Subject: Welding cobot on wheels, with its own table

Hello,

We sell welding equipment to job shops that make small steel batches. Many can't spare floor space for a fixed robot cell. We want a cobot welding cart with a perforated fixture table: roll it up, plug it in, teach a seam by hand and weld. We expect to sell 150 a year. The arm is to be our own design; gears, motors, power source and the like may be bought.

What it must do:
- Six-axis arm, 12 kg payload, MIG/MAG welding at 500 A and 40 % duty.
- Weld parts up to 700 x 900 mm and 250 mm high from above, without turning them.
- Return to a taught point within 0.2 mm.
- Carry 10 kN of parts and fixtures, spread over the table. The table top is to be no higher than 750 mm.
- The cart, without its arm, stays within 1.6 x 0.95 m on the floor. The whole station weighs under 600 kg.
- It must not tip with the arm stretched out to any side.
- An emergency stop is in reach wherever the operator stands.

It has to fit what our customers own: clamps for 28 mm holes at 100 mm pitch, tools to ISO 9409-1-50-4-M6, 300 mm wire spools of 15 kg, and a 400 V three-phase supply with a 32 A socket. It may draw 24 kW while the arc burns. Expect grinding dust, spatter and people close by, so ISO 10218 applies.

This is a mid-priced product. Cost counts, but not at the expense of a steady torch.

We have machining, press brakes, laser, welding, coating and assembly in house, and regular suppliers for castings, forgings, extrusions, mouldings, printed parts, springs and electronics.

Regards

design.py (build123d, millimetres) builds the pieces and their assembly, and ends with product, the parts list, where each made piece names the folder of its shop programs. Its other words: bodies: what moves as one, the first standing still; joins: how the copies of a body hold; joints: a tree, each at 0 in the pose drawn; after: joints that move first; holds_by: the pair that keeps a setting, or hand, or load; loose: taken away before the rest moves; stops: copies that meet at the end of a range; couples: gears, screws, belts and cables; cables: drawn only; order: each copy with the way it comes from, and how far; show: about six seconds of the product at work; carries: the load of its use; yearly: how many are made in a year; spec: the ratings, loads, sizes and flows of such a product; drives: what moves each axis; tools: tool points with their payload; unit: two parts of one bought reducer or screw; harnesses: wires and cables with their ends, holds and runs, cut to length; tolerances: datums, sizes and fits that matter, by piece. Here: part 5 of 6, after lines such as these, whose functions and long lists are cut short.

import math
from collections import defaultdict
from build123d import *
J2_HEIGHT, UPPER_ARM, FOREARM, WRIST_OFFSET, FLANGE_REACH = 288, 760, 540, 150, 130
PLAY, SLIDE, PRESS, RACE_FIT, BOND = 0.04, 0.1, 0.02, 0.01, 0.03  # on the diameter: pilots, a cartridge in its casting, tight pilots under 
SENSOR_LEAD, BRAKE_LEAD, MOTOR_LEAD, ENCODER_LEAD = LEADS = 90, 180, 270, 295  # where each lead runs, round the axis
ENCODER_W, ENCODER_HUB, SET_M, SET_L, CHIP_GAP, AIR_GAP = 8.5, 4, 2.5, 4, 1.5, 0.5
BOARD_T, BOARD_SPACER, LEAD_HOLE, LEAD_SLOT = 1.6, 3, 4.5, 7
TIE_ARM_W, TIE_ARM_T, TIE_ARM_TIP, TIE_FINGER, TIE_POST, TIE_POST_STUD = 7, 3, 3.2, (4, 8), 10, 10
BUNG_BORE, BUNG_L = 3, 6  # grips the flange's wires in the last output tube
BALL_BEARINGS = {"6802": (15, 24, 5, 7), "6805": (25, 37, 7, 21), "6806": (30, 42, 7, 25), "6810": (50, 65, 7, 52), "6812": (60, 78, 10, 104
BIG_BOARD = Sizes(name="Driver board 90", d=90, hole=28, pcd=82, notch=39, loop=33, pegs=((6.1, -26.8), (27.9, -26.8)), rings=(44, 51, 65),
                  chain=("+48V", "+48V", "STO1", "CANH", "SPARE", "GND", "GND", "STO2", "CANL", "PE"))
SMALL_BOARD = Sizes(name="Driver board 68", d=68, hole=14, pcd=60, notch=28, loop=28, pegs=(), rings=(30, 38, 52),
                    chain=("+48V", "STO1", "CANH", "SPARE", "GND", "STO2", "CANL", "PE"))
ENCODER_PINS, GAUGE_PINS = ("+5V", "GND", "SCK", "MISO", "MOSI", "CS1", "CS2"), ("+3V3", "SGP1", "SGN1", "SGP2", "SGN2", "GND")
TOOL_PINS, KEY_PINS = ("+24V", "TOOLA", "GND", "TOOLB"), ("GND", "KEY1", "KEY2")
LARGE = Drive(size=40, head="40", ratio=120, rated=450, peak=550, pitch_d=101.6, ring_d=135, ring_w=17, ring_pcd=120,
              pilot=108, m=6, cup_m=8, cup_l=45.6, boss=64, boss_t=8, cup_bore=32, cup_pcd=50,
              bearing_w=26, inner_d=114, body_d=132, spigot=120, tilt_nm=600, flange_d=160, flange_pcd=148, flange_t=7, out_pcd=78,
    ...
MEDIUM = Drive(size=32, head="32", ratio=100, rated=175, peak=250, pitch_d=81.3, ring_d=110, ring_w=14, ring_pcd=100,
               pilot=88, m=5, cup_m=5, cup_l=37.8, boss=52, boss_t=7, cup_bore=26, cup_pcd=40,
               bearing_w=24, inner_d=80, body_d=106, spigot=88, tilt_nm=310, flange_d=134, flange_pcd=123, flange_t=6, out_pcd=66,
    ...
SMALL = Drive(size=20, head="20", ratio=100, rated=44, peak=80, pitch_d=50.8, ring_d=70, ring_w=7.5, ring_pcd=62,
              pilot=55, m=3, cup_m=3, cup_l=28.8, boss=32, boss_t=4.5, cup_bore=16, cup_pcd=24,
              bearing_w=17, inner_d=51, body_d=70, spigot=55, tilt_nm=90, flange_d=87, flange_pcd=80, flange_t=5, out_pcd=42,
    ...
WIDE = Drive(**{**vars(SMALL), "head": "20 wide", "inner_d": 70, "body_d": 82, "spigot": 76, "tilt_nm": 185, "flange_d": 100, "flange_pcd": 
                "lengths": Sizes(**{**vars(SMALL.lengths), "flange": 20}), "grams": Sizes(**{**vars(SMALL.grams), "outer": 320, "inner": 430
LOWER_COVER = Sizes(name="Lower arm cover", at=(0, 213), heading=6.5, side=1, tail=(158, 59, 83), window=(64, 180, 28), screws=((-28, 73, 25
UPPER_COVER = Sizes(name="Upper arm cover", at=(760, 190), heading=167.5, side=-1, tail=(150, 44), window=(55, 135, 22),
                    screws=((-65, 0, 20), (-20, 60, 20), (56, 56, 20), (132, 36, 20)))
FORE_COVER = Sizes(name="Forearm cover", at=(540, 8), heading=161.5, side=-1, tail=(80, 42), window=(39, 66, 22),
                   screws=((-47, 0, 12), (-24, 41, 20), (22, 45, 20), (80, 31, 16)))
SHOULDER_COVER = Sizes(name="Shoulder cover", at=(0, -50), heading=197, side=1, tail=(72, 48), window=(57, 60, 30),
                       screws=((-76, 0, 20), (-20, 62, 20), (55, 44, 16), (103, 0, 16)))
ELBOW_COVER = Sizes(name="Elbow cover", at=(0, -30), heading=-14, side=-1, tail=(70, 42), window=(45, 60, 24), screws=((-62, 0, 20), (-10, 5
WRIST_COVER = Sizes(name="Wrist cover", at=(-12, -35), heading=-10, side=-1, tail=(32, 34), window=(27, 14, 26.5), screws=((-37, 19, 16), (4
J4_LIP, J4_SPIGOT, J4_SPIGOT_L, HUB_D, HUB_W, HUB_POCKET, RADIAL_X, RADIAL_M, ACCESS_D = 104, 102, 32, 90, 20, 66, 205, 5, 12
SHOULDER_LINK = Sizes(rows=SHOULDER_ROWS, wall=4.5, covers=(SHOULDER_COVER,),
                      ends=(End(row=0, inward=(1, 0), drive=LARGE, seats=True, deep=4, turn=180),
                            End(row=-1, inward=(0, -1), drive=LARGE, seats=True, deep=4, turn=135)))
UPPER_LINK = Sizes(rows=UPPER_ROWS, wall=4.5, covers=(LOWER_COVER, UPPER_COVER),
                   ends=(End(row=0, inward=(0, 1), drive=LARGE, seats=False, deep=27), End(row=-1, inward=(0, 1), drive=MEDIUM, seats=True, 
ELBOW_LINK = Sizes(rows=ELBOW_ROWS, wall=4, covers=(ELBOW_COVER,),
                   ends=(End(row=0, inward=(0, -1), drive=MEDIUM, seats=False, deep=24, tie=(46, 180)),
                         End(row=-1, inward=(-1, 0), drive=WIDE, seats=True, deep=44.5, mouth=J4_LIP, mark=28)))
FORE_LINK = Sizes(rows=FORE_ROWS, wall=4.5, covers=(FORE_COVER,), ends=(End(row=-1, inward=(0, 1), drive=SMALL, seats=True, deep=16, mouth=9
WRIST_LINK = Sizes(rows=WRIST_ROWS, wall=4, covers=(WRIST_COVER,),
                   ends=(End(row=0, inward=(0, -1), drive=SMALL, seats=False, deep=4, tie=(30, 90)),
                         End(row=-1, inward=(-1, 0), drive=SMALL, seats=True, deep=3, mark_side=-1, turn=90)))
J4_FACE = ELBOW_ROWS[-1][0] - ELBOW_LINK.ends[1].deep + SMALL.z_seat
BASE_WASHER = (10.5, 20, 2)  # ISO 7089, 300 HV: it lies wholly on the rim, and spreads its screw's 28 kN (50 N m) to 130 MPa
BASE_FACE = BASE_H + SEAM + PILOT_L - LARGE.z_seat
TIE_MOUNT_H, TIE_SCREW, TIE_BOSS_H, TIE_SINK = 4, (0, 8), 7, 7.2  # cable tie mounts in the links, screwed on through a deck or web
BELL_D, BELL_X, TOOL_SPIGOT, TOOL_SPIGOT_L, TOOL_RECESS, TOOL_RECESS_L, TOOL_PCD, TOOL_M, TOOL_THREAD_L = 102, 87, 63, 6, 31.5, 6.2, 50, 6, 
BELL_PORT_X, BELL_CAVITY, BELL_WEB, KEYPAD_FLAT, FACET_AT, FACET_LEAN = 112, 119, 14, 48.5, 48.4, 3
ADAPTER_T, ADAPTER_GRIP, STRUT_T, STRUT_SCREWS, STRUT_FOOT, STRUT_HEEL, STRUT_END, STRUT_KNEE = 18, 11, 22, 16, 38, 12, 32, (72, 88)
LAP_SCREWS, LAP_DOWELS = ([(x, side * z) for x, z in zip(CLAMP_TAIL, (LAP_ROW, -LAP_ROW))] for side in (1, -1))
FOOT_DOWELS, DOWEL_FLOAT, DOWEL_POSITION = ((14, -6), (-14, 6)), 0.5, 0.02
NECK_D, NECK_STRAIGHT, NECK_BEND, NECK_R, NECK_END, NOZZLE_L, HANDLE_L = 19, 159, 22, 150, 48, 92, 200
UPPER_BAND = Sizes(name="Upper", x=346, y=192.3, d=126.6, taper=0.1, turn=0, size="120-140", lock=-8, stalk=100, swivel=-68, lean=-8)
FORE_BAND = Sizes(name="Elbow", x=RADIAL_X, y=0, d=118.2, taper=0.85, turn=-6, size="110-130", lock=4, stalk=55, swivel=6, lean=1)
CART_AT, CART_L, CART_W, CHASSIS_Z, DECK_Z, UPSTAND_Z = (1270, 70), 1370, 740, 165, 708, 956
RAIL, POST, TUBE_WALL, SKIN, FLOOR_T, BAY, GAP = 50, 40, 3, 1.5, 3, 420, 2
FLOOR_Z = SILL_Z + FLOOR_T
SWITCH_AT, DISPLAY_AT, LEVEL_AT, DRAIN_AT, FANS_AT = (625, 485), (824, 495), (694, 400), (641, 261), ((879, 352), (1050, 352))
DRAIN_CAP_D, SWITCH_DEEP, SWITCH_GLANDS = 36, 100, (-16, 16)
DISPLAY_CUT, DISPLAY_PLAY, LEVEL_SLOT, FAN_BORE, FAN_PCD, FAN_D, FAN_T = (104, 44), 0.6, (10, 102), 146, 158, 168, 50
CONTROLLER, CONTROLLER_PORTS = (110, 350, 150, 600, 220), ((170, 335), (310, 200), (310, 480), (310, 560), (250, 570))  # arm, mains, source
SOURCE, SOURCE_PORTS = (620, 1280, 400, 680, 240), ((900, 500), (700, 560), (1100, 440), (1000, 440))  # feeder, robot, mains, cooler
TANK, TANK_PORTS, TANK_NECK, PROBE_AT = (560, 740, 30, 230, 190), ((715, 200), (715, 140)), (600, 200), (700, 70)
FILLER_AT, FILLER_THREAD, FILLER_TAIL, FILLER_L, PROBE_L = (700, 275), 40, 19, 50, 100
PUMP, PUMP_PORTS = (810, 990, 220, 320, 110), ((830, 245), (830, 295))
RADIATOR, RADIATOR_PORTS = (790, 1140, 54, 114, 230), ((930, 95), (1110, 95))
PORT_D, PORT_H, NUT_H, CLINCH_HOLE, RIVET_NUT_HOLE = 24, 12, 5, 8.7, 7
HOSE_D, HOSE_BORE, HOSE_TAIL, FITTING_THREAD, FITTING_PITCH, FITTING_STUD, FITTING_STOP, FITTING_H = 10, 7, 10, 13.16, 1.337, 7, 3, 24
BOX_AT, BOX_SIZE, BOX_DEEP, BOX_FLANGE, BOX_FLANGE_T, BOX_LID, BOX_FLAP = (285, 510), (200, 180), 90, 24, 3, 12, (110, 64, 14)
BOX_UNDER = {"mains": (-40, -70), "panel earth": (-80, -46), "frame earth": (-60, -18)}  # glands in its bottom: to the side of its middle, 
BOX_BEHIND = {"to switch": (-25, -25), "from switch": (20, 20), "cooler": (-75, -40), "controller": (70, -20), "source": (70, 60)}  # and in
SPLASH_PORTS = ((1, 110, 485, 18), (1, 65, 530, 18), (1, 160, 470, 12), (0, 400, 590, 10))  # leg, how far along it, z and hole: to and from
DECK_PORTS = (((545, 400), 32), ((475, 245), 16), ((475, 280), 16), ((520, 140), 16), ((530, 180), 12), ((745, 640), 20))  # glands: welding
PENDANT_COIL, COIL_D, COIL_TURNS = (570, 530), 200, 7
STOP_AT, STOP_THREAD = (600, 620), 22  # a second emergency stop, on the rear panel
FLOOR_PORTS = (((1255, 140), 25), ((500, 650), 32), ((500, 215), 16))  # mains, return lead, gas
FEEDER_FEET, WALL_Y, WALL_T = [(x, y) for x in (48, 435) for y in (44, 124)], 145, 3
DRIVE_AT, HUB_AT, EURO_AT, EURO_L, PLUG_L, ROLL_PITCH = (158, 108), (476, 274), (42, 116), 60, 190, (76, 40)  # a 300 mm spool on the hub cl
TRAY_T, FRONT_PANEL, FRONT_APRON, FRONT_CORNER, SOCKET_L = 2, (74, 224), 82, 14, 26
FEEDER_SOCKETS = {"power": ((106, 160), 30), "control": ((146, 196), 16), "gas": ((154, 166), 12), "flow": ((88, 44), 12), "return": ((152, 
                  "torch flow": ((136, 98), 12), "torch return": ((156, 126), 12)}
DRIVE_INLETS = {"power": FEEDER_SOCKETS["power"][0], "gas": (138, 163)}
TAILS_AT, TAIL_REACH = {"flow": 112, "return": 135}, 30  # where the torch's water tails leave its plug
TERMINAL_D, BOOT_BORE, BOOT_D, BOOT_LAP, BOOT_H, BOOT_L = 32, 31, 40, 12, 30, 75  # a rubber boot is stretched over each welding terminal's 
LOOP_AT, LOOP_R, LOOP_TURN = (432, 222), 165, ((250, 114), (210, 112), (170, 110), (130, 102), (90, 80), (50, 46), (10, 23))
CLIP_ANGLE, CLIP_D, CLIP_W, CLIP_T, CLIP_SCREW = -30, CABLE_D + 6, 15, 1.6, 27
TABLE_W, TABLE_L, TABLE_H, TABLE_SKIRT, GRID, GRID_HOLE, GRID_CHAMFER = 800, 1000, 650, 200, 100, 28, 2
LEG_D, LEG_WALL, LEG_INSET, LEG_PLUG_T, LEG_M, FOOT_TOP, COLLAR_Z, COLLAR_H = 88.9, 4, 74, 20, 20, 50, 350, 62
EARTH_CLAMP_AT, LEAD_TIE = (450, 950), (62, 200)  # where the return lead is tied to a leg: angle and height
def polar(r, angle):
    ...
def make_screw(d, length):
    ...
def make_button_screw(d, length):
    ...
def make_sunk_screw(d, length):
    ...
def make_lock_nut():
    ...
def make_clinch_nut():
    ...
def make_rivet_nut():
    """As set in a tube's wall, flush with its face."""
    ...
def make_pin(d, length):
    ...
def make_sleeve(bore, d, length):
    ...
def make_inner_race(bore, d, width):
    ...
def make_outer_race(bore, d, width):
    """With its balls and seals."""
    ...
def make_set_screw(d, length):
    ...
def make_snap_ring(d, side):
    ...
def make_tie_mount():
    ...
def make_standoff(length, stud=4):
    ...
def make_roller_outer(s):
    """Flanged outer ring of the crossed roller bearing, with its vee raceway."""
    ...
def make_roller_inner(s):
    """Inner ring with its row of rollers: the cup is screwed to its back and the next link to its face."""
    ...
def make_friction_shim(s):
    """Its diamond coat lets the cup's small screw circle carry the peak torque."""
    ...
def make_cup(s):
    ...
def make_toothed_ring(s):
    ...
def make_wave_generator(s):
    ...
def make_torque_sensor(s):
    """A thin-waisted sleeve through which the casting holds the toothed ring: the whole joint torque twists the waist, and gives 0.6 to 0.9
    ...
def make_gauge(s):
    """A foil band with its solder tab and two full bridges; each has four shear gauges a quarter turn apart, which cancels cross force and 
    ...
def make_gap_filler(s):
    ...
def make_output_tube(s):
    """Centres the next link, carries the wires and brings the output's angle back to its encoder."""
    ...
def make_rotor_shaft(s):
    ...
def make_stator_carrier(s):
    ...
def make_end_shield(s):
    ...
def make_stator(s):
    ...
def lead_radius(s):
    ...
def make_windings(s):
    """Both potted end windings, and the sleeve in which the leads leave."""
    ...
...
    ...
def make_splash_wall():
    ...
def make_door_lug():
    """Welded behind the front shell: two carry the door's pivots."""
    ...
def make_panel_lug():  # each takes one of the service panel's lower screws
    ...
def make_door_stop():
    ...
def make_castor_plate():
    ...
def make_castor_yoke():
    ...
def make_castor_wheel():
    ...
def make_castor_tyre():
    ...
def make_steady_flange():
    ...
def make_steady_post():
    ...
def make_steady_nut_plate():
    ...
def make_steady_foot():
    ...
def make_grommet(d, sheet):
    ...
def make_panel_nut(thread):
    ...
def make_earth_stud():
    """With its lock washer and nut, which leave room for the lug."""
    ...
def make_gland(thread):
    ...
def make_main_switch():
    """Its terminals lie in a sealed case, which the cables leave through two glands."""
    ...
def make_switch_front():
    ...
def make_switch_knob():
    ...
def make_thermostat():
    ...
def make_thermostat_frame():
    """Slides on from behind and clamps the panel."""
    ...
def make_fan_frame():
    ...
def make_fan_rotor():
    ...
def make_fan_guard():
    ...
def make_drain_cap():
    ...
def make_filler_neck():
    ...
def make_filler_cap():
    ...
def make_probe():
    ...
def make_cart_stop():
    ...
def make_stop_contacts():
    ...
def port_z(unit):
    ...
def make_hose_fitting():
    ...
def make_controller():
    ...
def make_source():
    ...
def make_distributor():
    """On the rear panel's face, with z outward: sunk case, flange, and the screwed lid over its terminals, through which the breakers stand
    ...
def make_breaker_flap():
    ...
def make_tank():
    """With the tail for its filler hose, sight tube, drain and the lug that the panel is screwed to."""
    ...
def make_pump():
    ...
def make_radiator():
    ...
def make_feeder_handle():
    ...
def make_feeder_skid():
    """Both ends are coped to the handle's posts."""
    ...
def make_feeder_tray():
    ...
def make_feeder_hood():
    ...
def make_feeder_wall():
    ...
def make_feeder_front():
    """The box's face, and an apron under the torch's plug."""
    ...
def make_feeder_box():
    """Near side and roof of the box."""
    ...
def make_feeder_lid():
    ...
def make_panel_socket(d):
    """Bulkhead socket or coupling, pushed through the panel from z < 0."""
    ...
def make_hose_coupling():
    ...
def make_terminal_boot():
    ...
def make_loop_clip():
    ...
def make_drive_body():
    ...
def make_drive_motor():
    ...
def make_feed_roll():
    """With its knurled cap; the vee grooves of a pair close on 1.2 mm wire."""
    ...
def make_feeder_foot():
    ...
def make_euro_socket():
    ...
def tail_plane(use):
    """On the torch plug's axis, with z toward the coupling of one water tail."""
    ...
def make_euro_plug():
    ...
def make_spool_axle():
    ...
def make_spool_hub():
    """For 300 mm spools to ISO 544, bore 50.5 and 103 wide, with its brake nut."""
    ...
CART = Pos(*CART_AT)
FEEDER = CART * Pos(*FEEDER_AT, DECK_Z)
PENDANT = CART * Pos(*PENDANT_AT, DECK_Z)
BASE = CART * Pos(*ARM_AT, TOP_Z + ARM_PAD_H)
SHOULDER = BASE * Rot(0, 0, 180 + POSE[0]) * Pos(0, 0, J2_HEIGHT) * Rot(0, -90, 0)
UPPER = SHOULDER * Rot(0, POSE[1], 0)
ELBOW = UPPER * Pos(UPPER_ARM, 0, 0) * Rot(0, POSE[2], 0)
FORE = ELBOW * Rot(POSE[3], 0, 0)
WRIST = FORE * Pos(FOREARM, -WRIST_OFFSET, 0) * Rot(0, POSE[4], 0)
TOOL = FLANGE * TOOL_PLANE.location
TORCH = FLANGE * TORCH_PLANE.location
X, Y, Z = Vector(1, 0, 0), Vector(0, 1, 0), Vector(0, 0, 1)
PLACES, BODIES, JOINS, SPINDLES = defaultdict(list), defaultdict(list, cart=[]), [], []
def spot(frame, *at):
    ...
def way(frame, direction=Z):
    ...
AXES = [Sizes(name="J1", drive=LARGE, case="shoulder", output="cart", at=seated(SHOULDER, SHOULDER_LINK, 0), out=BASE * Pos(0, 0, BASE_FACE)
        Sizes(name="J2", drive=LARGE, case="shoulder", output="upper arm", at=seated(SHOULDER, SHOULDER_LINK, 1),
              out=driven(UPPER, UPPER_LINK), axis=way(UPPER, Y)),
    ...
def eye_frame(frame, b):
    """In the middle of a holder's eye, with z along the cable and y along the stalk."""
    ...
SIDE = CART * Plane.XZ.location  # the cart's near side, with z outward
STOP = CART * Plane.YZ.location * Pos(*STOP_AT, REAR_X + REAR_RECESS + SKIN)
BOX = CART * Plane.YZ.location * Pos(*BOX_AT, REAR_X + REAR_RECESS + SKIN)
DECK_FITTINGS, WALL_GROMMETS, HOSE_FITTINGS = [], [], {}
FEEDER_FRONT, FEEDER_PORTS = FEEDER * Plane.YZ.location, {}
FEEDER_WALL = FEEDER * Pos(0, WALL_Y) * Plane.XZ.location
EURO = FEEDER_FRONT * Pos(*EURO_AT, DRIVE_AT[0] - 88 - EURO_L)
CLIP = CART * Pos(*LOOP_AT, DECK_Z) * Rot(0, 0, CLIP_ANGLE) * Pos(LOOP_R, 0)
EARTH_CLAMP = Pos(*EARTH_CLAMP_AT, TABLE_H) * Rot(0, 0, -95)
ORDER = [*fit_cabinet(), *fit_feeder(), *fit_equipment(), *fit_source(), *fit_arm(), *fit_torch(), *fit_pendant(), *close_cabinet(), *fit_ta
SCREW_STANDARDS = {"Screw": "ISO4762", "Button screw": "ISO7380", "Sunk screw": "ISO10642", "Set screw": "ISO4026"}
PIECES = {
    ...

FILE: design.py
    **{name: {"bought": f"{SCREW_STANDARDS[kind]} {size}", "finish": "stainless steel" if kind == "Button screw" else "blackened steel"}
       for name in PLACES for kind, _, size in [name.rpartition(" ")] if kind in SCREW_STANDARDS},
}


def dowel_tolerances():
    """The pin holes of the torch's bracket are reamed to position, so that any bracket fits any flange."""

    def holes(*places):
        return {"features": [{"at": tuple(at), "size": "H7", "position": DOWEL_POSITION} for at in places]}

    return {"Tool flange": holes((TOOL_PCD / 2, 0, FLANGE_REACH - 3), (TOOL_RECESS / 2, 0, FLANGE_REACH - 3)),
            "Torch adapter": holes((TOOL_PCD / 2, 0, 3)),
            "Torch strut": holes(*((x, y, 0) for x, y in strut_holes(LAP_DOWELS))),
            "Torch clamp": holes(*((x, -STRUT_T / 2 - 3, z) for x, z in LAP_DOWELS))}


def hub_tolerances():
    """The forearm slides onto its hub with no more play than its screws can draw shut."""
    return {"Forearm": {"features": [{"at": (RADIAL_X, HUB_D / 2, 0), "size": "H7"}]},
            "Forearm hub": {"features": [{"at": ((HUB_D - PLAY) / 2, 0, RADIAL_X - J4_FACE), "size": "h7"}]}}


def copies(piece, shape):
    return [at * shape for at in PLACES[piece]]


# ---------------------------------------------------------------- wiring
CHAIN_AMPS = (10, 9, 6, 4, 2.8, 1.5)  # into each joint's driver, without end
WELDING_AMPS = 316  # without end, which is 500 A at 40 % duty
COLOURS = {"+48V": "red", "GND": "black", "CANH": "yellow", "CANL": "green", "STO1": "orange", "STO2": "violet",
           "U": "brown", "V": "black", "W": "grey", "AUX": "red", "BRAKE": "blue",
           "+5V": "red", "SCK": "yellow", "MISO": "green", "MOSI": "blue", "CS1": "white", "CS2": "grey",
           "+3V3": "red", "SGP1": "green", "SGN1": "white", "SGP2": "yellow", "SGN2": "blue", "KEY1": "white", "KEY2": "grey", "TOOLA": "yellow", "TOOLB": "green",
           "L1": "brown", "L2": "black", "L3": "grey", "N": "blue", "PE": "green-yellow",
           "+24V": "red", "0V": "blue", "TX": "yellow", "RX": "green", "STOP1": "white", "STOP2": "brown", "TEST1": "grey", "TEST2": "pink",
           "ENABLE1": "violet", "ENABLE2": "black", "FEED+": "red", "FEED-": "blue", "GAS": "white", "FLOW": "black", "PROBE": "white", "COOLED": "black"}
# Every supply and earth wire behind the 10 A breaker bears 11.7 A. Loose, these bear 2000 degrees of twist a metre and the signal wires more; J5 asks the most, 1330
CHAIN_SUPPLY, CHAIN_SIGNALS = "AWG18 PTFE flex", {"STO": "AWG24 PTFE flex", "CAN": "AWG26 PTFE flex twisted pair"}
THREE_PHASE, ONE_PHASE = ("L1", "L2", "L3", "N", "PE"), ("L1", "N", "PE")


def lead_end(on, by, frame, at, out=Z, row=X, **more):
    return {"on": on, "by": by, "at": spot(frame, *at), "out": way(frame, out), "row": way(frame, row), **more}


def plug(j, ref, threaded=False):
    """A lead that is threaded through a bore narrower than its plug gets the housing afterwards."""
    return {"board": j.board, "ref": ref, "keyed": "each lead is labelled with its socket", **({"fitted_in_place": True} if threaded else {})}


def trail(frame, *points):
    return [spot(frame, *at) for at in points]


def harness(name, after, a, b, via, holds=None, covers=(None, None), **content):
    """One lead from end a to end b; via lists free lengths, points and holds, and covers what sheathes it before and behind its first hold."""
    run = ["a", *via, "b"]
    k = run.index(next(iter(holds or "b")))
    runs = [{"via": part, "cover": cover} if cover else part for part, cover in zip((run[:k + 1], run[k:]), covers) if len(part) > 1]
    return {"name": name, "after": after, "ends": {"a": a, "b": b}, "holds": holds or {}, "runs": runs, **content}


def wires(nets, size, amps):
    return [[net, f"a.{pin}", f"b.{pin}", f"{size} PTFE {COLOURS[net]}", amps] for pin, net in enumerate(nets, 1)]


def joint_leads(j):
    """From motor, brake, torque sensor and encoder, through the notches of the board, to their sockets."""
    s, at, r = j.drive, j.at, lead_radius(j.drive)
    top, notch, reader = s.z_top, s.board.notch, at * Rot(0, 0, ENCODER_LEAD)
    pins = {str(k + 1): spot(at, (k % 3 - 1) * s.lead, -r - k // 3 * s.lead, s.z_brake - 0.5) for k in range(len(s.phases))}
    return [harness(f"{j.name} motor", j.board, lead_end(j.windings, "lead", at, (0, -r - 0.5, s.z_brake - 0.5), pins=pins), plug(j, "J3"),
                    [s.leads[0], *trail(at, (0, -r - 1, top + 8), (0.25 * notch, -0.85 * notch, top + s.board.loop))],
                    wires=wires(s.phases, s.motor_wire, s.amps / s.phases.count("U"))),
            harness(f"{j.name} brake", j.board, lead_end(j.brake, "lead", at, (-r, 0, s.z_brake + 4), row=Y, pitch=1), plug(j, "J4"),
                    [s.leads[1], *trail(at, (-r, 0, top + 6), (-notch, -5, top + 16))], wires=wires(("AUX", "BRAKE"), "AWG28", 0.25)),
            harness(f"{j.name} torque sensor", j.board, lead_end(j.gauge, "lead", at, (0, s.ring_pcd / 2, s.z_seat + 2.1), pitch=0.8), plug(j, "J5", True),
                    [s.leads[2], spot(at, 0, s.ring_pcd / 2, s.z_carrier), "tape", s.leads[3],
                     *trail(at, (0, s.tie_pcd / 2 + 1, s.z_brake), (0, r, top), (5, notch, top + 17))],
                    {"tape": {"by": "tape", "on": j.carrier, "at": spot(at, 0, s.can_d / 2 + 1, s.z_stack + 10), "along": way(at)}},
                    ("sleeve", "twisted"), wires=wires(GAUGE_PINS, "AWG30", 0.01)),
            harness(f"{j.name} encoder", j.board, lead_end(j.reader, "lead", reader, (r, 0, s.z_reader + BOARD_T), row=Y, pitch=0.7), plug(j, "J6"),
                    [s.leads[4], spot(reader, r, 0, top + 8), spot(at, *polar(0.7 * notch, ENCODER_LEAD - 15), top + 18)], wires=wires(ENCODER_PINS, "AWG30", 0.1))]


def chain_content(start, finish, amps):
    """Supply, earth, both stop channels and the bus's twisted pair as loose fine-stranded wires, between two plugs whose pins carry these nets; the earthed links screen them."""
    listed = []
    for net in dict.fromkeys(net for net in finish if net != "SPARE"):
        pairs = list(zip(*([pin for pin, name in enumerate(pins, 1) if name == net] for pins in (start, finish))))
        size, load = (CHAIN_SIGNALS[net[:3]], 0.05) if net[:3] in CHAIN_SIGNALS else (CHAIN_SUPPLY, 0 if net == "PE" else amps / len(pairs))
        listed += [[net, f"a.{a}", f"b.{b}", f"{size} {COLOURS[net]}", load] for a, b in pairs]
    return {"wires": listed}


def axis_tie(j):
    return {"axis": {"tie": j.tie_arm, "at": spot(j.at, 0, 0, j.drive.z_top + TIE_POST - TIE_FINGER[1] / 2), "along": way(j.at)}}


def tube_way(j, to_tie, onward):
    """From a driver's onward socket to its tie arm and down the hollow axis, where the loose wires take the joint's twist."""
    s = j.drive
    return [to_tie, spot(j.at, -0.12 * s.board.d, -0.1 * s.board.d, s.z_top + 26), "axis", onward, *trail(j.at, (0, 0, s.z_top / 2), (0, 0, -s.collar_t))]


def over_socket(j):
    return spot(j.at, -0.22 * j.drive.board.d, 0.1 * j.drive.board.d, j.drive.z_top + 24)


def arm_harnesses():
    """Every lead that twists is held on both sides of its joint; the base socket holds its own in potting."""
    j1, j2, j3, j4, j5, j6 = AXES
    ties = {f"tie {k}": {"tie": f"Tie mount-{k}", "at": spot(at, 0, 0, TIE_MOUNT_H + 3.2), "along": way(at, X)} for k, at in enumerate(PLACES["Tie mount"], 1)}
    ways = ([180, *trail(SHOULDER, (-68, -45, 10), (-40, -66, -10))],
            [*tube_way(j2, 48, 454), spot(UPPER, 25, 170, 0), "tie 1", 390, "tie 2", 220, spot(UPPER, 690, 205, -10), over_socket(j3)],
            [*tube_way(j3, 48, 220), "tie 3", 105, *trail(ELBOW, (8, 20, -58), (25, 12, -25))],
            [*tube_way(j4, 42, 404), spot(FORE, 260, 0, 0), "tie 4", 125, spot(FORE, 490, 28, -5), over_socket(j5)],
            [*tube_way(j5, 41, 180), "tie 5", 80, spot(WRIST, -44, 20, -8)])
    socket = lead_end("Base socket-1", "lead", j1.out, (0, 0, 4.8 - LARGE.web), pitch=2)
    listed = [harness("Base to J1", "Base socket-1", socket, plug(j1, "J1"), [214, "axis", 58, spot(j1.at, -11, 9, LARGE.z_top + 30)], axis_tie(j1),
                      **chain_content(BIG_BOARD.chain, BIG_BOARD.chain, CHAIN_AMPS[0]))]
    for a, b, via, amps in zip(AXES, AXES[1:], ways, CHAIN_AMPS[1:]):
        holds = {name: tie for name, tie in {**ties, **axis_tie(a)}.items() if name in via}
        later = {} if b is j6 else {"after": "@" + b.name}  # the last cartridge is plugged before it is pushed home
        listed.append(harness(f"{a.name} to {b.name}", "@" + (b.name if a is j1 else a.output), plug(a, "J2", a.drive is not LARGE), plug(b, "J1") | later, via, holds,
                              (None, "braid"), **chain_content(a.drive.board.chain, b.drive.board.chain, amps)))
    ends = {"a": plug(j6, "J7"), "b": lead_end("Tool socket-1", "solder", TOOL, (6 - BELL_D / 2, 0, BELL_PORT_X), X, Y, pitch=1.3),
            "c": lead_end("Button pad-1", "solder", TOOL, (KEYPAD_FLAT, 0, BELL_PORT_X), -X, Y, pitch=1)}
    holds = {**axis_tie(j6), "bung": {"by": "Lead bung-1", "at": spot(PLACES["Lead bung"][0], 0, 0, BUNG_L / 2), "along": way(j6.at)}}
    runs = [["a", 46, spot(j6.at, -3, 12, SMALL.z_top + 22), "axis", 134, "bung", 92, spot(TOOL, -8, 0, BELL_PORT_X), "b"], ["bung", 96, spot(TOOL, 8, 0, BELL_PORT_X), "c"]]
    keys = [[net, f"a.{len(TOOL_PINS) + pin}", f"c.{pin}", f"AWG28 PTFE {COLOURS[net]}", 0.01] for pin, net in enumerate(KEY_PINS, 1)]
    return [*(lead for j in AXES for lead in joint_leads(j)), *listed,
            {"name": "J6 to flange", "after": "Lead bung-1", "ends": ends, "holds": holds, "runs": runs, "wires": wires(TOOL_PINS, "AWG26", 0.5) + keys}]


def cable(name, after, a, b, via, kind, d, nets, amps, holds=None):
    cores = [[net, str(pin), str(pin), COLOURS[net], 0 if net == "PE" else amps] for pin, net in enumerate(nets, 1) if net != "SPARE"]
    return harness(name, after, a, b, via, holds, cables=[{"kind": kind, "d": d, "from": "a", "to": "b", "cores": cores}])


def hose(name, after, a, b, via, colour, holds=None):
    return harness(name, after, a, b, via, holds, cables=[{"kind": f"{colour} PU hose {HOSE_D}x{HOSE_BORE}", "d": HOSE_D, "from": "a", "to": "b"}])


def welding_lead(name, after, a, b, via, holds=None):
    return harness(name, after, a, b, via, holds, wires=[[name, "a.1", "b.1", "120 mm2 silicone black", WELDING_AMPS]])

def cart_harnesses():
    units = {"Robot controller": (CONTROLLER, CONTROLLER_PORTS), "Welding source": (SOURCE, SOURCE_PORTS),
             "Tank": (TANK, TANK_PORTS), "Pump": (PUMP, PUMP_PORTS), "Radiator": (RADIATOR, RADIATOR_PORTS)}

    def port(piece, k, by, **more):
        unit, ports = units[piece]
        return lead_end(piece + "-1", by, CART, (*ports[k], port_z(unit)), **more)

    def water(piece, k):
        unit, ports = units[piece]
        return lead_end(HOSE_FITTINGS[piece][k], "fitting", CART, (*ports[k], port_z(unit) + FITTING_STOP))

    def box(use):
        if use in BOX_BEHIND:
            return lead_end("Distribution box-1", "ferrule", BOX, (*BOX_BEHIND[use], -BOX_DEEP - PORT_H), -Z, pitch=5)
        x, z = BOX_UNDER[use]
        return lead_end("Distribution box-1", "ferrule", BOX, (x, -BOX_SIZE[1] / 2 - PORT_H, z), -Y, pitch=5)

    def boot(on, k, **more):
        return lead_end(on, "ring M10", PLACES["Terminal boot"][k - 1], (BOOT_L, 0, BOOT_H / 2), X, Z, drawn=f"Terminal boot-{k}", **more)

    def switch(k):
        return lead_end("Main switch-1", "mould", SIDE, (SWITCH_AT[0], SWITCH_AT[1] + SWITCH_GLANDS[k], -SWITCH_DEEP), -Z)

    def thermostat(k):
        return lead_end("Thermostat-1", "pluggable 5.08 3", SIDE, (DISPLAY_AT[0] - 36 + 24 * k, DISPLAY_AT[1] - 10, -70), -Z, keyed="coding pins")

    def signal(k):
        return lead_end("Thermostat-1", "pluggable 3.81 2", SIDE, (DISPLAY_AT[0] - 36 + 20 * k, DISPLAY_AT[1] + 13, -70), -Z, keyed="coding pins", fitted_in_place=True)

    def feeder(use, by, behind=False, **more):
        return lead_end(FEEDER_PORTS[use], by, FEEDER_FRONT, (*FEEDER_SOCKETS[use][0], WALL_T + 9 if behind else -SOCKET_L), **{"out": Z if behind else -Z, **more})

    def drive(use, by):
        return lead_end("Wire drive-1", by, FEEDER_FRONT, (*DRIVE_INLETS[use], DRIVE_AT[0] - 88), -Z)

    def gland(name, k):
        return {"gland": {"by": name, "at": spot(CART, *FLOOR_PORTS[k][0], FLOOR_Z + 6), "along": (0, 0, 1)}}

    def deck(k):
        return {"deck": {"by": DECK_FITTINGS[k], "at": spot(CART, *DECK_PORTS[k][0], DECK_Z + 6), "along": (0, 0, 1)}}

    def wall(k):
        on = CART * splash_port(*SPLASH_PORTS[k][:3]).location
        return {"wall": {"by": WALL_GROMMETS[k], "at": spot(on), "along": way(on)}}

    def outside(at, out):
        return {"by": "open", "at": spot(CART, *at), "out": tuple(out)}

    def via(*points):
        return trail(CART, *points)

    def stud(k, out):
        at = PLACES["Earth stud"][k - 1]
        return {**lead_end(f"Earth stud-{k}", "ring M6", at, (0, 0, 1), row=Z), "out": tuple(out)}

    behind_leg = Vector(TABLE_W - LEG_INSET, TABLE_L - LEG_INSET, LEAD_TIE[1]) + polar(LEG_D / 2 + 9, LEAD_TIE[0])
    leg = {"leg": {"by": "tape", "on": "Leg-4", "at": tuple(behind_leg), "along": (0, 0, 1)}}  # a wrap of hook-and-loop tape
    earth = [["PE", "a.1", "b.1", "6 mm2 flex green-yellow"]]
    coil = [Vector(*PENDANT_COIL, DECK_Z + 5 + 1.05 * k) + polar(COIL_D / 2, 90 + 45 * k) for k in range(8 * COIL_TURNS + 1)]
    fitted, powered, built = "Drain cap-1", "Terminal boot-3", "Feed motor-1"  # the cabinet is wired before its door and service panel go on
    return [
        cable("Mains", fitted, box("mains"), outside((1407, 251, 8), -X),
              [225, "gland", 830, *via((1245, 190, 80), (1200, 370, 12), (1130, 340, 8), (1181, 237, 8))],
              "5x6 rubber cable", 15.8, THREE_PHASE, 22, gland("Gland M25-1", 0)),
        cable("To main switch", fitted, box("to switch"), switch(0), [215, "wall", 480, *via((760, 225, 500), (660, 165, 475))], "3x6 cable", 12, THREE_PHASE[:3], 22, wall(0)),
        cable("From main switch", fitted, box("from switch"), switch(1), [215, "wall", 495, *via((760, 240, 530), (660, 165, 510))], "3x6 cable", 12, THREE_PHASE[:3], 22, wall(1)),
        cable("Source supply", fitted, box("source"), port("Welding source", 2, "ferrule", pitch=6, after=powered),
              [245, *via((1140, 390, 580))], "4x6 cable", 13.2, (*THREE_PHASE[:3], "PE"), 19),
        cable("Controller supply", fitted, box("controller"), port("Robot controller", 1, "C13"),
              [1090, *via((1000, 384, 490), (560, 384, 490), (370, 250, 570))], "3x1.5 cable", 7.1, ONE_PHASE, 3),
        cable("Cooler supply", fitted, box("cooler"), thermostat(0), [215, "wall", 320, *via((830, 170, 475))], "3x0.75 cable", 5.7, ONE_PHASE, 1.2, wall(2)),
        cable("Pump supply", fitted, thermostat(1), lead_end("Pump-1", "lead", CART, (PUMP[1] - 60, sum(PUMP[2:4]) / 2, FLOOR_Z + PUMP[4] / 2 + 48), pitch=3),
              [315, *via((850, 185, 445))], "3x0.75 cable", 5.7, ONE_PHASE, 0.9),
        *(cable(f"Fan {k} supply", fitted, thermostat(k + 1), lead_end(f"Fan frame-{k}", "lead", SIDE, (x, z + FAN_BORE / 2 + 2, -30), Y, pitch=2.5),
                lead, "3x0.5 cable", 5, ONE_PHASE, 0.15)
          for k, (x, z), lead in zip((1, 2), FANS_AT, ([320, *via((880, 150, 520), (905, 70, 530))], [335, *via((900, 135, 490), (1020, 60, 510))]))),
        harness("Frame earth", fitted, box("frame earth"), stud(1, Y), [290, *via((1322, 205, 310), (1322, 120, 255))], wires=earth),
        harness("Panel earth", fitted, box("panel earth"), stud(4, -Z), [370, *via((1296, 170, 285), (1298, 70, 245))], wires=earth),
        harness("Door earth", "@door", stud(3, -Z), stud(5, -Z), [330, *via((55, 670, 400), (30, 625, 400))], wires=earth),
        harness("Service panel earth", fitted, stud(2, X), stud(6, -Z), [230, *via((490, 700, 260), (540, 715, 270))], wires=earth),
        cable("Flow switch", fitted, lead_end("Pump-1", "lead", CART, (PUMP[1] - 20, sum(PUMP[2:4]) / 2, FLOOR_Z + PUMP[4] / 2 + 48), pitch=2),
              signal(1), [380, *via((950, 230, 430), (840, 160, 510))], "2x0.25 cable", 4, ("0V", "FLOW"), 0.02),
        cable("Probe lead", fitted, lead_end("Temperature probe-1", "lead", CART, (*PROBE_AT, FLOOR_Z + TANK[4] + PORT_H), pitch=2), signal(0),
              [200, *via((715, 90, 490), (765, 120, 510))], "2x0.25 cable", 4, ("0V", "PROBE"), 0.001),
        cable("Cooler alarm", powered, signal(2), port("Welding source", 3, "M8 3"), [355, *via((860, 190, 560)), "wall", 145, *via((980, 420, 575))],
              "2x0.25 cable", 4, ("+24V", "COOLED"), 0.02, wall(3)),
        cable("Cart stop", powered, port("Robot controller", 4, "M12 4", keyed="B-coded"), lead_end("Stop contacts-1", "ferrule", STOP, (0, 0, -47), -Z, Y, pitch=9),
              [1165, *via((300, 590, 600), (800, 605, 560), (1150, 600, 590))], "4x0.5 cable", 5.5, ("STOP1", "TEST1", "STOP2", "TEST2"), 0.05),
        cable("Arm cable", "@arm", port("Robot controller", 0, "M23 12"), lead_end("Base socket-1", "M23 12", BASE, (0, 0, BASE_FACE - LARGE.web - 22), -Z),
              [138], "10x1 screened twisted pair cable", 10.8, BIG_BOARD.chain, CHAIN_AMPS[0] / 2),
        cable("Source control", powered, port("Robot controller", 2, "M12 5"), port("Welding source", 1, "M12 5"),
              [500, *via((380, 495, 570), (630, 545, 585))], "5x0.5 screened cable", 6.7, ("+24V", "0V", "CANH", "CANL", "STOP1"), 0.1),
        # Five metres lie coiled on the deck, so the pendant and its stop go with the operator, out of the arm's reach
        cable("Pendant cable", "Pendant case-1", port("Robot controller", 3, "M12 12", fitted_in_place=True),
              lead_end("Pendant case-1", "mould", PENDANT, (220, 0, 20), X, Y),
              [590, *via((380, 570, 590), (690, 630, 620)), "deck", 5020, *via((705, 640, 785), (650, 635, 735), *coil)], "12x0.25 screened cable",
              7.9, ("+24V", "0V", "TX", "RX", "STOP1", "TEST1", "STOP2", "TEST2", "ENABLE1", "ENABLE2"), 0.5, deck(5)),
        cable("Feeder control", powered, port("Welding source", 0, "M12 4", fitted_in_place=True), feeder("control", "M12 4"),
              [805, *via((800, 490, 610), (520, 440, 610), (510, 230, 620)), "deck", 285, *via((535, 185, 860))], "4x0.75 cable", 6.3, ("FEED+", "FEED-", "GAS", "0V"), 3.3, deck(4)),
        welding_lead("Welding lead", powered, boot("Welding source-1", 1, fitted_in_place=True), boot(FEEDER_PORTS["power"], 3),
                     [445, *via((610, 415, 530)), "deck", 440, *via((565, 365, 788), (625, 275, 752), (652, 190, 725))], deck(0)),
        # The return lead lies on the floor, under and beyond the door's swing, and climbs the table's far leg
        welding_lead("Return lead", powered, boot("Welding source-1", 2, fitted_in_place=True),
                     lead_end("Earth clamp-1", "screw", EARTH_CLAMP, (45, 0, 9), X, Y, after="@table"),
                     [365, *via((515, 650, 440)), "gland", 3090, *via((520, 685, 70), (620, 800, 9)), (2080, 1200, 9), (2100, 1600, 9), (1840, 1880, 9), (1500, 1870, 9),
                      (1240, 1670, 9), (1050, 1410, 9), (850, 1120, 9), "leg", 1285, (765, 1025, 420), (775, 1070, 590), (760, 985, 665),
                      (651, 880, 659), (565, 715, 659), (490, 650, 659), (438, 760, 659)],
                     {**gland("Gland M32-1", 1), **leg}),
        hose("Gas", fitted, feeder("gas", "fitting"), outside((620, 800, 6), -Y),
             [310, *via((590, 160, 880), (522, 142, 830)), "deck", 520, *via((505, 205, 480)), "gland", 690, *via((502, 270, 135), (530, 450, 105))],
             "green", {**deck(3), **gland("Gland M16-1", 2)}),
        harness("Filler hose", fitted, lead_end("Filler neck-1", "fitting", CART, (*FILLER_AT, DECK_Z - FILLER_L), -Z),
                lead_end("Tank-1", "fitting", CART, (*TANK_NECK, FLOOR_Z + TANK[4] + PORT_H)), [284],
                cables=[{"kind": f"black PU hose 25x{FILLER_TAIL}", "d": 25, "from": "a", "to": "b"}]),
        hose("Suction", fitted, water("Tank", 0), water("Pump", 0), [315, *via((770, 240, 500))], "blue"),
        hose("Coolant flow", fitted, water("Pump", 1), feeder("flow", "fitting"),
             [595, *via((760, 310, 460), (530, 275, 560)), "deck", 335, *via((510, 240, 785), (570, 195, 765), (615, 115, 757))], "blue", deck(1)),
        hose("Coolant return", fitted, water("Radiator", 1), feeder("return", "fitting"),
             [900, *via((1050, 115, 590), (900, 230, 620), (720, 325, 610), (540, 305, 610)), "deck", 305, *via((515, 275, 785), (610, 195, 768))], "blue", deck(2)),
        hose("Cooled water", fitted, water("Radiator", 0), water("Tank", 1), [445, *via((880, 105, 580), (760, 130, 570))], "blue"),
        harness("Feed motor", built, feeder("control", "solder", True, pitch=3),
                lead_end("Feed motor-1", "lead", FEEDER_WALL, (DRIVE_AT[0] - 72, DRIVE_AT[1] + 76, 20), -X, Z, pitch=3),
                [85], wires=wires(("FEED+", "FEED-"), "AWG18", 3.3)),
        harness("Gas valve", built, {**feeder("control", "solder", True, pitch=3), "at": spot(FEEDER_FRONT * Pos(0, -4), *FEEDER_SOCKETS["control"][0], WALL_T + 9)},
                lead_end("Wire drive-1", "lead", FEEDER_WALL, (DRIVE_AT[0] - 88, DRIVE_AT[1] + 30, 10), -X, Z, pitch=3),
                [95, spot(FEEDER, 35, 155, 165)], wires=wires(("GAS", "0V"), "AWG22", 0.3)),
        welding_lead("Feeder link", built, feeder("power", "screw", True), drive("power", "screw"), [54]),
        hose("Feeder gas", built, feeder("gas", "fitting", True), drive("gas", "fitting"), [61], "black"),
        *(hose(f"Feeder {use}", built, feeder(use, "fitting", True), feeder("torch " + use, "fitting", True), [128], "blue") for use in ("flow", "return")),
        *(hose(f"Torch {use}", "Torch plug-1", lead_end("Torch plug-1", "mould", EURO * tail_plane(use).location, (0, 0, TAIL_REACH)), feeder("torch " + use, "fitting"), [length], "blue")
          for use, length in (("flow", 114), ("return", 150))),
    ]


def torch_cable():
    """Wire liner, current, gas and water in one sleeve, laid with no bend under 100 mm radius: one turn on the deck, which plug and clip hold open,
    then through the eye on the upper arm, round the arm's far side and through the eye on the elbow, leaning a little in their flared bushes."""
    def on(body, *points):
        return [[body, at] for at in points]

    def through(frame, b):
        eye = eye_frame(frame, b)
        return [f"{b.name.lower()} eye", spot(eye), way(eye * Rot(b.lean, 0, 0))]

    return [["cart", spot(EURO, 0, 0, -PLUG_L), way(EURO, -Z)], *on("cart", *(spot(CART * Pos(*LOOP_AT, DECK_Z), *polar(LOOP_R, angle), z) for angle, z in LOOP_TURN)),
            ["cart", spot(CLIP, 0, 0, CLIP_D / 2), way(CLIP, -Y)], *on("cart", (1783, 151, 725), (1654, 98, 773), (1528, 83, 914)),
            *on("upper arm", (1491, 85, 1118), (1478, 140, 1294)), through(UPPER, UPPER_BAND),
            *on("upper arm", (1440, 324, 1421), (1411, 434, 1449), (1341, 552, 1507), (1231, 597, 1620)),
            *on("elbow", (1099, 526, 1732), (942, 414, 1753)), through(ELBOW, FORE_BAND),
            *on("forearm", (585, 365, 1621)), *on("flange", (424, 420, 1553), (329, 456, 1512), (292, 473, 1458)), ["flange", spot(TORCH, 0, 0, -HANDLE_L), way(TORCH)]]


APPROACH = ((0, 5, -16.5, 0, 10.5, 0), (-16.5, 10.5, -16, 16, 18, 120), (-12.6, 13.4, -11.5, 16.7, 8.5, 120))
RING_SEAM = ((-7.3, 15, -14.6, 8.5, 10.3, 80), (-3.5, 15.7, -15.3, 3.7, 10.2, 40), (-0.2, 15.6, -14.2, 0.3, 9.1, 0),
             (3.1, 14.8, -11.3, -3.2, 7.5, -40), (5, 14.2, -9.1, -5.4, 6.4, -60))  # further round, the torch cable would meet the forearm
RETREAT = ((9, 9.5, -11, -4.5, 14.5, -60), (25, -18, 5, 30, -15, 0))


def move(pose, seconds, **more):
    return {"move": {j.name: angle for j, angle in zip(AXES, pose)}, "seconds": seconds, **more}


if __name__ == "__main__":
    assembly = Compound(children=[
        *copies("Chassis rail", make_chassis_rail()),  # Chassis rail
        *copies("Cross rail", make_cross_rail()),  # Cross rail
        *copies("Chassis end", make_chassis_end()),  # Chassis end
        *copies("Castor pad", make_castor_pad()),  # Castor pad
        *copies("Floor", make_floor()),  # Floor
        *copies("Post", make_post()),  # Post
        *copies("Rear post", make_rear_post()),  # Rear post
        *copies("Top rail", make_top_rail()),  # Top rail
        *copies("Beam", make_beam()),  # Beam
        *copies("Arm plate", make_arm_plate()),  # Arm plate
        *copies("Front shell", make_front_shell()),  # Front shell
        *copies("Door lug", make_door_lug()),  # Door lug
        *copies("Clinch nut", make_clinch_nut()),  # Clinch nut
        *copies("Splash wall", make_splash_wall()),  # Splash wall
        *copies("Door stop", make_door_stop()),  # Door stop
        *copies("Panel lug", make_panel_lug()),  # Panel lug
        *copies("Rear panel", make_rear_panel()),  # Rear panel
        *copies("Upstand panel", make_upstand_panel()),  # Upstand panel
        *copies("Push rail", make_push_rail()),  # Push rail
        *copies("Front deck", make_front_deck()),  # Front deck
        *copies("Rear deck", make_rear_deck()),  # Rear deck
        *copies("Earth stud", make_earth_stud()),  # Earth stud
        *copies("Rivet nut", make_rivet_nut()),  # Rivet nut
        *copies("Post cap", make_post_cap()),  # Post cap
        *copies("Feeder tray", make_feeder_tray()),  # Feeder tray
        *copies("Feeder wall", make_feeder_wall()),  # Feeder wall
        *copies("Feeder front", make_feeder_front()),  # Feeder front
        *copies("Feeder handle", make_feeder_handle()),  # Feeder handle
        *copies("Feeder hood", make_feeder_hood()),  # Feeder hood
        *copies("Feed roll", make_feed_roll()),  # Feed roll
        *copies("Pressure roll", make_feed_roll()),  # Pressure roll
        *copies("Lock nut", make_lock_nut()),  # Lock nut
        *copies("Power socket", make_panel_socket(30)),  # Power socket
        *copies("Control socket", make_panel_socket(16)),  # Control socket
        *copies("Hose coupling", make_hose_coupling()),  # Hose coupling
        *copies("Terminal boot", make_terminal_boot()),  # Terminal boot
        *copies("Loop clip", make_loop_clip()),  # Loop clip
        *copies("Panel nut M30", make_panel_nut(30)),  # Panel nut M30
        *copies("Panel nut M16", make_panel_nut(16)),  # Panel nut M16
        *copies("Panel nut M12", make_panel_nut(12)),  # Panel nut M12
        *copies("Feeder skid", make_feeder_skid()),  # Feeder skid
        *copies("Feeder box", make_feeder_box()),  # Feeder box
        *copies("Feeder lid", make_feeder_lid()),  # Feeder lid
        *copies("Feeder foot", make_feeder_foot()),  # Feeder foot
        *copies("Wire drive", make_drive_body()),  # Wire drive
        *copies("Torch socket", make_euro_socket()),  # Torch socket
        *copies("Feed motor", make_drive_motor()),  # Feed motor
        *copies("Spool axle", make_spool_axle()),  # Spool axle
        *copies("Spool hub", make_spool_hub()),  # Spool hub
        *copies("Screw M6x12", make_screw(6, 12)),  # Screw M6x12
        *copies("Torch plug", make_euro_plug()),  # Torch plug
        *copies("Castor plate", make_castor_plate()),  # Castor plate
        *copies("Castor yoke", make_castor_yoke()),  # Castor yoke
        *copies("Castor wheel", make_castor_wheel()),  # Castor wheel
        *copies("Castor tyre", make_castor_tyre()),  # Castor tyre
        *copies("Screw M8x12", make_screw(8, 12)),  # Screw M8x12
        *copies("Steady post", make_steady_post()),  # Steady post
        *copies("Steady nut plate", make_steady_nut_plate()),  # Steady nut plate
        *copies("Steady flange", make_steady_flange()),  # Steady flange
        *copies("Screw M8x16", make_screw(8, 16)),  # Screw M8x16
        *copies("Steady foot", make_steady_foot()),  # Steady foot
        *copies("Gland M25", make_gland(25)),  # Gland M25
        *copies("Panel nut M25", make_panel_nut(25)),  # Panel nut M25
        *copies("Gland M32", make_gland(32)),  # Gland M32
        *copies("Panel nut M32", make_panel_nut(32)),  # Panel nut M32
        *copies("Gland M16", make_gland(16)),  # Gland M16
        *copies("Grommet 18", make_grommet(18, SKIN)),  # Grommet 18
        *copies("Grommet 12", make_grommet(12, SKIN)),  # Grommet 12
        *copies("Grommet 10", make_grommet(10, SKIN)),  # Grommet 10
        *copies("Gland M12", make_gland(12)),  # Gland M12
        *copies("Gland M20", make_gland(20)),  # Gland M20
        *copies("Panel nut M20", make_panel_nut(20)),  # Panel nut M20
        *copies("Filler neck", make_filler_neck()),  # Filler neck
        *copies("Panel nut M40", make_panel_nut(FILLER_THREAD)),  # Panel nut M40
        *copies("Filler cap", make_filler_cap()),  # Filler cap
        *copies("Cart stop", make_cart_stop()),  # Cart stop
        *copies("Panel nut M22", make_panel_nut(STOP_THREAD)),  # Panel nut M22
        *copies("Stop contacts", make_stop_contacts()),  # Stop contacts
        *copies("Temperature probe", make_probe()),  # Temperature probe
        *copies("Distribution box", make_distributor()),  # Distribution box
        *copies("Breaker flap", make_breaker_flap()),  # Breaker flap
        *copies("Hose fitting", make_hose_fitting()),  # Hose fitting
        *copies("Pump", make_pump()),  # Pump
        *copies("Radiator", make_radiator()),  # Radiator
        *copies("Tank", make_tank()),  # Tank
        *copies("Welding source", make_source()),  # Welding source
        *copies("Robot controller", make_controller()),  # Robot controller
        *copies("Cooler panel", make_cooler_panel()),  # Cooler panel
        *copies("Main switch", make_main_switch()),  # Main switch
        *copies("Switch front", make_switch_front()),  # Switch front
        *copies("Switch knob", make_switch_knob()),  # Switch knob
        *copies("Thermostat", make_thermostat()),  # Thermostat
        *copies("Thermostat frame", make_thermostat_frame()),  # Thermostat frame
        *copies("Fan frame", make_fan_frame()),  # Fan frame
        *copies("Fan rotor", make_fan_rotor()),  # Fan rotor
        *copies("Fan guard", make_fan_guard()),  # Fan guard
        *copies("Button screw M4x10", make_button_screw(4, 10)),  # Button screw M4x10
        *copies("Screw M5x12", make_screw(5, 12)),  # Screw M5x12
        *copies("Button screw M5x10", make_button_screw(5, 10)),  # Button screw M5x10
        *copies("Drain cap", make_drain_cap()),  # Drain cap
        *copies("Shoulder", make_shoulder()),  # Shoulder
        *copies("Roller bearing outer 40", make_roller_outer(LARGE)),  # Roller bearing outer 40
        *copies("Roller bearing inner 40", make_roller_inner(LARGE)),  # Roller bearing inner 40
        *copies("Output tube 40", make_output_tube(LARGE)),  # Output tube 40
        *copies("Stator carrier 40", make_stator_carrier(LARGE)),  # Stator carrier 40
        *copies("Rotor shaft 40", make_rotor_shaft(LARGE)),  # Rotor shaft 40
        *copies("Wave generator 40", make_wave_generator(LARGE)),  # Wave generator 40
        *copies("Flexspline 40", make_cup(LARGE)),  # Flexspline 40
        *copies("Torque sensor 40", make_torque_sensor(LARGE)),  # Torque sensor 40
        *copies("Strain gauges 40", make_gauge(LARGE)),  # Strain gauges 40
        *copies("Stator 40", make_stator(LARGE)),  # Stator 40
        *copies("Windings 40", make_windings(LARGE)),  # Windings 40
        *copies("Rotor 40", make_rotor(LARGE)),  # Rotor 40
        *copies("Brake 40", make_brake(LARGE)),  # Brake 40
        *copies("Driver board 90", make_driver_board(BIG_BOARD)),  # Driver board 90
        *copies("Bearing 6812 outer", make_outer_race(*BALL_BEARINGS["6812"][:3])),  # Bearing 6812 outer
        *copies("Bearing 6812 inner", make_inner_race(*BALL_BEARINGS["6812"][:3])),  # Bearing 6812 inner
        *copies("Lip seal 40", make_lip_seal(LARGE)),  # Lip seal 40
        *copies("Bearing 6806 outer", make_outer_race(*BALL_BEARINGS["6806"][:3])),  # Bearing 6806 outer
        *copies("Bearing 6806 inner", make_inner_race(*BALL_BEARINGS["6806"][:3])),  # Bearing 6806 inner
        *copies("Screw M4x12", make_screw(4, 12)),  # Screw M4x12
        *copies("Friction shim 40", make_friction_shim(LARGE)),  # Friction shim 40
        *copies("Screw M6x16", make_screw(6, 16)),  # Screw M6x16
        *copies("Circular spline 40", make_toothed_ring(LARGE)),  # Circular spline 40
        *copies("Screw M6x35", make_screw(6, 35)),  # Screw M6x35
        *copies("End shield 40", make_end_shield(LARGE)),  # End shield 40
        *copies("Screw M4x65", make_screw(4, 65)),  # Screw M4x65
        *copies("Brake disc 40", make_brake_disc(LARGE)),  # Brake disc 40
        *copies("Screw M3x20", make_screw(3, 20)),  # Screw M3x20
        *copies("Motor encoder ring 40", make_motor_encoder(LARGE)),  # Motor encoder ring 40
        *copies("Output encoder ring 40", make_output_encoder(LARGE)),  # Output encoder ring 40
        *copies("Cable sleeve 40", make_cable_sleeve(LARGE)),  # Cable sleeve 40
        *copies("Bore snap ring 78", make_snap_ring(LARGE.large_d, -1)),  # Bore snap ring 78
        *copies("Shaft snap ring 60", make_snap_ring(LARGE.large_bore, 1)),  # Shaft snap ring 60
        *copies("Standoff 28", make_standoff(LARGE.standoff)),  # Standoff 28
        *copies("Encoder head 40", make_read_head(BIG_BOARD)),  # Encoder head 40
        *copies("Gap filler 40", make_gap_filler(LARGE)),  # Gap filler 40
        *copies("Tie arm 90", make_tie_arm(BIG_BOARD)),  # Tie arm 90
        *copies("Heat post", make_heat_post()),  # Heat post
        *copies("Heat plate", make_heat_plate()),  # Heat plate
        *copies("Heat pad", make_heat_pad()),  # Heat pad
        *copies("Screw M3x45", make_screw(3, 45)),  # Screw M3x45
        *copies("Spacer 3", make_sleeve(3.2, 6, BOARD_SPACER)),  # Spacer 3
        *copies("Standoff 10", make_standoff(TIE_POST, TIE_POST_STUD)),  # Standoff 10
        *copies("Lead bung", make_sleeve(BUNG_BORE, SMALL.bore - 0.5, BUNG_L)),  # Lead bung
        *copies("Set screw M2.5x4", make_set_screw(SET_M, SET_L)),  # Set screw M2.5x4
        *copies("Screw M6x25", make_screw(6, 25)),  # Screw M6x25
        *copies("V-ring 40", make_v_ring(LARGE)),  # V-ring 40
        *copies("Base", make_base()),  # Base
        *copies("Screw M8x20", make_screw(8, 20)),  # Screw M8x20
        *copies("Base socket", make_base_socket()),  # Base socket
        *copies("Upper arm", make_upper_arm()),  # Upper arm
        *copies("Tie mount", make_tie_mount()),  # Tie mount
        *copies("Sunk screw M3x12", make_sunk_screw(3, 12)),  # Sunk screw M3x12
        *copies("Roller bearing outer 32", make_roller_outer(MEDIUM)),  # Roller bearing outer 32
        *copies("Roller bearing inner 32", make_roller_inner(MEDIUM)),  # Roller bearing inner 32
        *copies("Output tube 32", make_output_tube(MEDIUM)),  # Output tube 32
        *copies("Stator carrier 32", make_stator_carrier(MEDIUM)),  # Stator carrier 32
        *copies("Rotor shaft 32", make_rotor_shaft(MEDIUM)),  # Rotor shaft 32
        *copies("Wave generator 32", make_wave_generator(MEDIUM)),  # Wave generator 32
        *copies("Flexspline 32", make_cup(MEDIUM)),  # Flexspline 32
        *copies("Torque sensor 32", make_torque_sensor(MEDIUM)),  # Torque sensor 32
        *copies("Strain gauges 32", make_gauge(MEDIUM)),  # Strain gauges 32
        *copies("Stator 32", make_stator(MEDIUM)),  # Stator 32
        *copies("Windings 32", make_windings(MEDIUM)),  # Windings 32
        *copies("Rotor 32", make_rotor(MEDIUM)),  # Rotor 32
        *copies("Brake 32", make_brake(MEDIUM)),  # Brake 32
        *copies("Bearing 6810 outer", make_outer_race(*BALL_BEARINGS["6810"][:3])),  # Bearing 6810 outer
        *copies("Bearing 6810 inner", make_inner_race(*BALL_BEARINGS["6810"][:3])),  # Bearing 6810 inner
        *copies("Lip seal 32", make_lip_seal(MEDIUM)),  # Lip seal 32
        *copies("Bearing 6805 outer", make_outer_race(*BALL_BEARINGS["6805"][:3])),  # Bearing 6805 outer
        *copies("Bearing 6805 inner", make_inner_race(*BALL_BEARINGS["6805"][:3])),  # Bearing 6805 inner
        *copies("Screw M4x10", make_screw(4, 10)),  # Screw M4x10
        *copies("Friction shim 32", make_friction_shim(MEDIUM)),  # Friction shim 32
        *copies("Screw M5x16", make_screw(5, 16)),  # Screw M5x16
        *copies("Circular spline 32", make_toothed_ring(MEDIUM)),  # Circular spline 32
        *copies("End shield 32", make_end_shield(MEDIUM)),  # End shield 32
        *copies("Screw M3x55", make_screw(3, 55)),  # Screw M3x55
        *copies("Brake disc 32", make_brake_disc(MEDIUM)),  # Brake disc 32
        *copies("Screw M3x16", make_screw(3, 16)),  # Screw M3x16
        *copies("Motor encoder ring 32", make_motor_encoder(MEDIUM)),  # Motor encoder ring 32
        *copies("Output encoder ring 32", make_output_encoder(MEDIUM)),  # Output encoder ring 32
        *copies("Cable sleeve 32", make_cable_sleeve(MEDIUM)),  # Cable sleeve 32
        *copies("Bore snap ring 65", make_snap_ring(MEDIUM.large_d, -1)),  # Bore snap ring 65
        *copies("Shaft snap ring 50", make_snap_ring(MEDIUM.large_bore, 1)),  # Shaft snap ring 50
        *copies("Standoff 23", make_standoff(MEDIUM.standoff)),  # Standoff 23
        *copies("Encoder head 32", make_read_head(BIG_BOARD)),  # Encoder head 32
        *copies("Gap filler 32", make_gap_filler(MEDIUM)),  # Gap filler 32
        *copies("Screw M5x30", make_screw(5, 30)),  # Screw M5x30
        *copies("Dowel 5x10", make_pin(5, 10)),  # Dowel 5x10
        *copies("Screw M5x20", make_screw(5, 20)),  # Screw M5x20
        *copies("V-ring 32", make_v_ring(MEDIUM)),  # V-ring 32
        *copies("Elbow", make_elbow()),  # Elbow
        *copies("Roller bearing outer 20", make_roller_outer(SMALL)),  # Roller bearing outer 20
        *copies("Roller bearing inner 20", make_roller_inner(SMALL)),  # Roller bearing inner 20
        *copies("Output tube 20", make_output_tube(SMALL)),  # Output tube 20
        *copies("Stator carrier 20", make_stator_carrier(SMALL)),  # Stator carrier 20
        *copies("Rotor shaft 20", make_rotor_shaft(SMALL)),  # Rotor shaft 20
        *copies("Wave generator 20", make_wave_generator(SMALL)),  # Wave generator 20
        *copies("Flexspline 20", make_cup(SMALL)),  # Flexspline 20
        *copies("Torque sensor 20", make_torque_sensor(SMALL)),  # Torque sensor 20
        *copies("Strain gauges 20", make_gauge(SMALL)),  # Strain gauges 20
        *copies("Stator 20", make_stator(SMALL)),  # Stator 20
        *copies("Windings 20", make_windings(SMALL)),  # Windings 20
        *copies("Rotor 20", make_rotor(SMALL)),  # Rotor 20
        *copies("Brake 20", make_brake(SMALL)),  # Brake 20

        *copies("Driver board 68", make_driver_board(SMALL_BOARD)),  # Driver board 68
        *copies("Lip seal 20", make_lip_seal(SMALL)),  # Lip seal 20
        *copies("Bearing 6802 outer", make_outer_race(*BALL_BEARINGS["6802"][:3])),  # Bearing 6802 outer
        *copies("Bearing 6802 inner", make_inner_race(*BALL_BEARINGS["6802"][:3])),  # Bearing 6802 inner
        *copies("Screw M2.5x6", make_screw(2.5, 6)),  # Screw M2.5x6
        *copies("Friction shim 20", make_friction_shim(SMALL)),  # Friction shim 20
        *copies("Screw M3x10", make_screw(3, 10)),  # Screw M3x10
        *copies("Circular spline 20", make_toothed_ring(SMALL)),  # Circular spline 20
        *copies("End shield 20", make_end_shield(SMALL)),  # End shield 20
        *copies("Brake disc 20", make_brake_disc(SMALL)),  # Brake disc 20
        *copies("Screw M2.5x12", make_screw(2.5, 12)),  # Screw M2.5x12
        *copies("Motor encoder ring 20", make_motor_encoder(SMALL)),  # Motor encoder ring 20
        *copies("Output encoder ring 20", make_output_encoder(SMALL)),  # Output encoder ring 20
        *copies("Cable sleeve 20", make_cable_sleeve(SMALL)),  # Cable sleeve 20
        *copies("Bore snap ring 42", make_snap_ring(SMALL.large_d, -1)),  # Bore snap ring 42
        *copies("Shaft snap ring 30", make_snap_ring(SMALL.large_bore, 1)),  # Shaft snap ring 30
        *copies("Standoff 21", make_standoff(SMALL.standoff)),  # Standoff 21
        *copies("Encoder head 20", make_read_head(SMALL_BOARD)),  # Encoder head 20
        *copies("Gap filler 20", make_gap_filler(SMALL)),  # Gap filler 20
        *copies("Tie arm 68", make_tie_arm(SMALL_BOARD)),  # Tie arm 68
        *copies("Screw M3x50", make_screw(3, 50)),  # Screw M3x50
        *copies("Dowel 3x8", make_pin(3, 8)),  # Dowel 3x8
        *copies("Roller bearing outer 20 wide", make_roller_outer(WIDE)),  # Roller bearing outer 20 wide
        *copies("Roller bearing inner 20 wide", make_roller_inner(WIDE)),  # Roller bearing inner 20 wide
        *copies("Torque sensor 20 wide", make_torque_sensor(WIDE)),  # Torque sensor 20 wide
        *copies("V-ring 20 wide", make_v_ring(WIDE)),  # V-ring 20 wide
        *copies("V-ring 20", make_v_ring(SMALL)),  # V-ring 20
        *copies("Forearm hub", make_forearm_hub()),  # Forearm hub
        *copies("Hub O ring", make_hub_o_ring()),  # Hub O ring
        *copies("Forearm", make_forearm()),  # Forearm
        *copies("Red ring", make_red_ring()),  # Red ring
        *copies("Sunk screw M5x16", make_sunk_screw(5, 16)),  # Sunk screw M5x16
        *copies("Tool flange", make_tool_flange()),  # Tool flange
        *copies("Wrist", make_wrist()),  # Wrist
        *copies("Screw M4x20", make_screw(4, 20)),  # Screw M4x20
        *copies("Button pad", make_keypad()),  # Button pad
        *copies("Tool socket", make_tool_socket()),  # Tool socket
        *copies("Shoulder cover gasket", make_gasket(SHOULDER_LINK, SHOULDER_COVER)),  # Shoulder cover gasket
        *copies("Shoulder cover", make_cover(SHOULDER_LINK, SHOULDER_COVER)),  # Shoulder cover
        *copies("Lower arm cover gasket", make_gasket(UPPER_LINK, LOWER_COVER)),  # Lower arm cover gasket
        *copies("Lower arm cover", make_cover(UPPER_LINK, LOWER_COVER)),  # Lower arm cover
        *copies("Screw M3x25", make_screw(3, 25)),  # Screw M3x25
        *copies("Screw M3x12", make_screw(3, 12)),  # Screw M3x12
        *copies("Upper arm cover gasket", make_gasket(UPPER_LINK, UPPER_COVER)),  # Upper arm cover gasket
        *copies("Upper arm cover", make_cover(UPPER_LINK, UPPER_COVER)),  # Upper arm cover
        *copies("Elbow cover gasket", make_gasket(ELBOW_LINK, ELBOW_COVER)),  # Elbow cover gasket
        *copies("Elbow cover", make_cover(ELBOW_LINK, ELBOW_COVER)),  # Elbow cover
        *copies("Forearm cover gasket", make_gasket(FORE_LINK, FORE_COVER)),  # Forearm cover gasket
        *copies("Forearm cover", make_cover(FORE_LINK, FORE_COVER)),  # Forearm cover
        *copies("Wrist cover gasket", make_gasket(WRIST_LINK, WRIST_COVER)),  # Wrist cover gasket
        *copies("Wrist cover", make_cover(WRIST_LINK, WRIST_COVER)),  # Wrist cover
        *copies("Screw M3x8", make_screw(3, 8)),  # Screw M3x8
        *copies("Dowel 8x24", make_pin(8, 24)),  # Dowel 8x24
        *copies("Base washer", make_sleeve(*BASE_WASHER)),  # Base washer
        *copies("Screw M10x35", make_screw(10, 35)),  # Screw M10x35
        *copies("Torch adapter", make_torch_adapter()),  # Torch adapter
        *copies("Torch strut", make_torch_strut()),  # Torch strut
        *copies("Screw M6x20", make_screw(6, 20)),  # Screw M6x20
        *copies("Dowel 6x12", make_pin(6, 12)),  # Dowel 6x12
        *copies("Dowel 4x12", make_pin(4, 12)),  # Dowel 4x12
        *copies("Dowel 6x30", make_pin(6, 30)),  # Dowel 6x30
        *copies("Torch body", make_torch_body()),  # Torch body
        *copies("Torch neck", make_torch_neck()),  # Torch neck
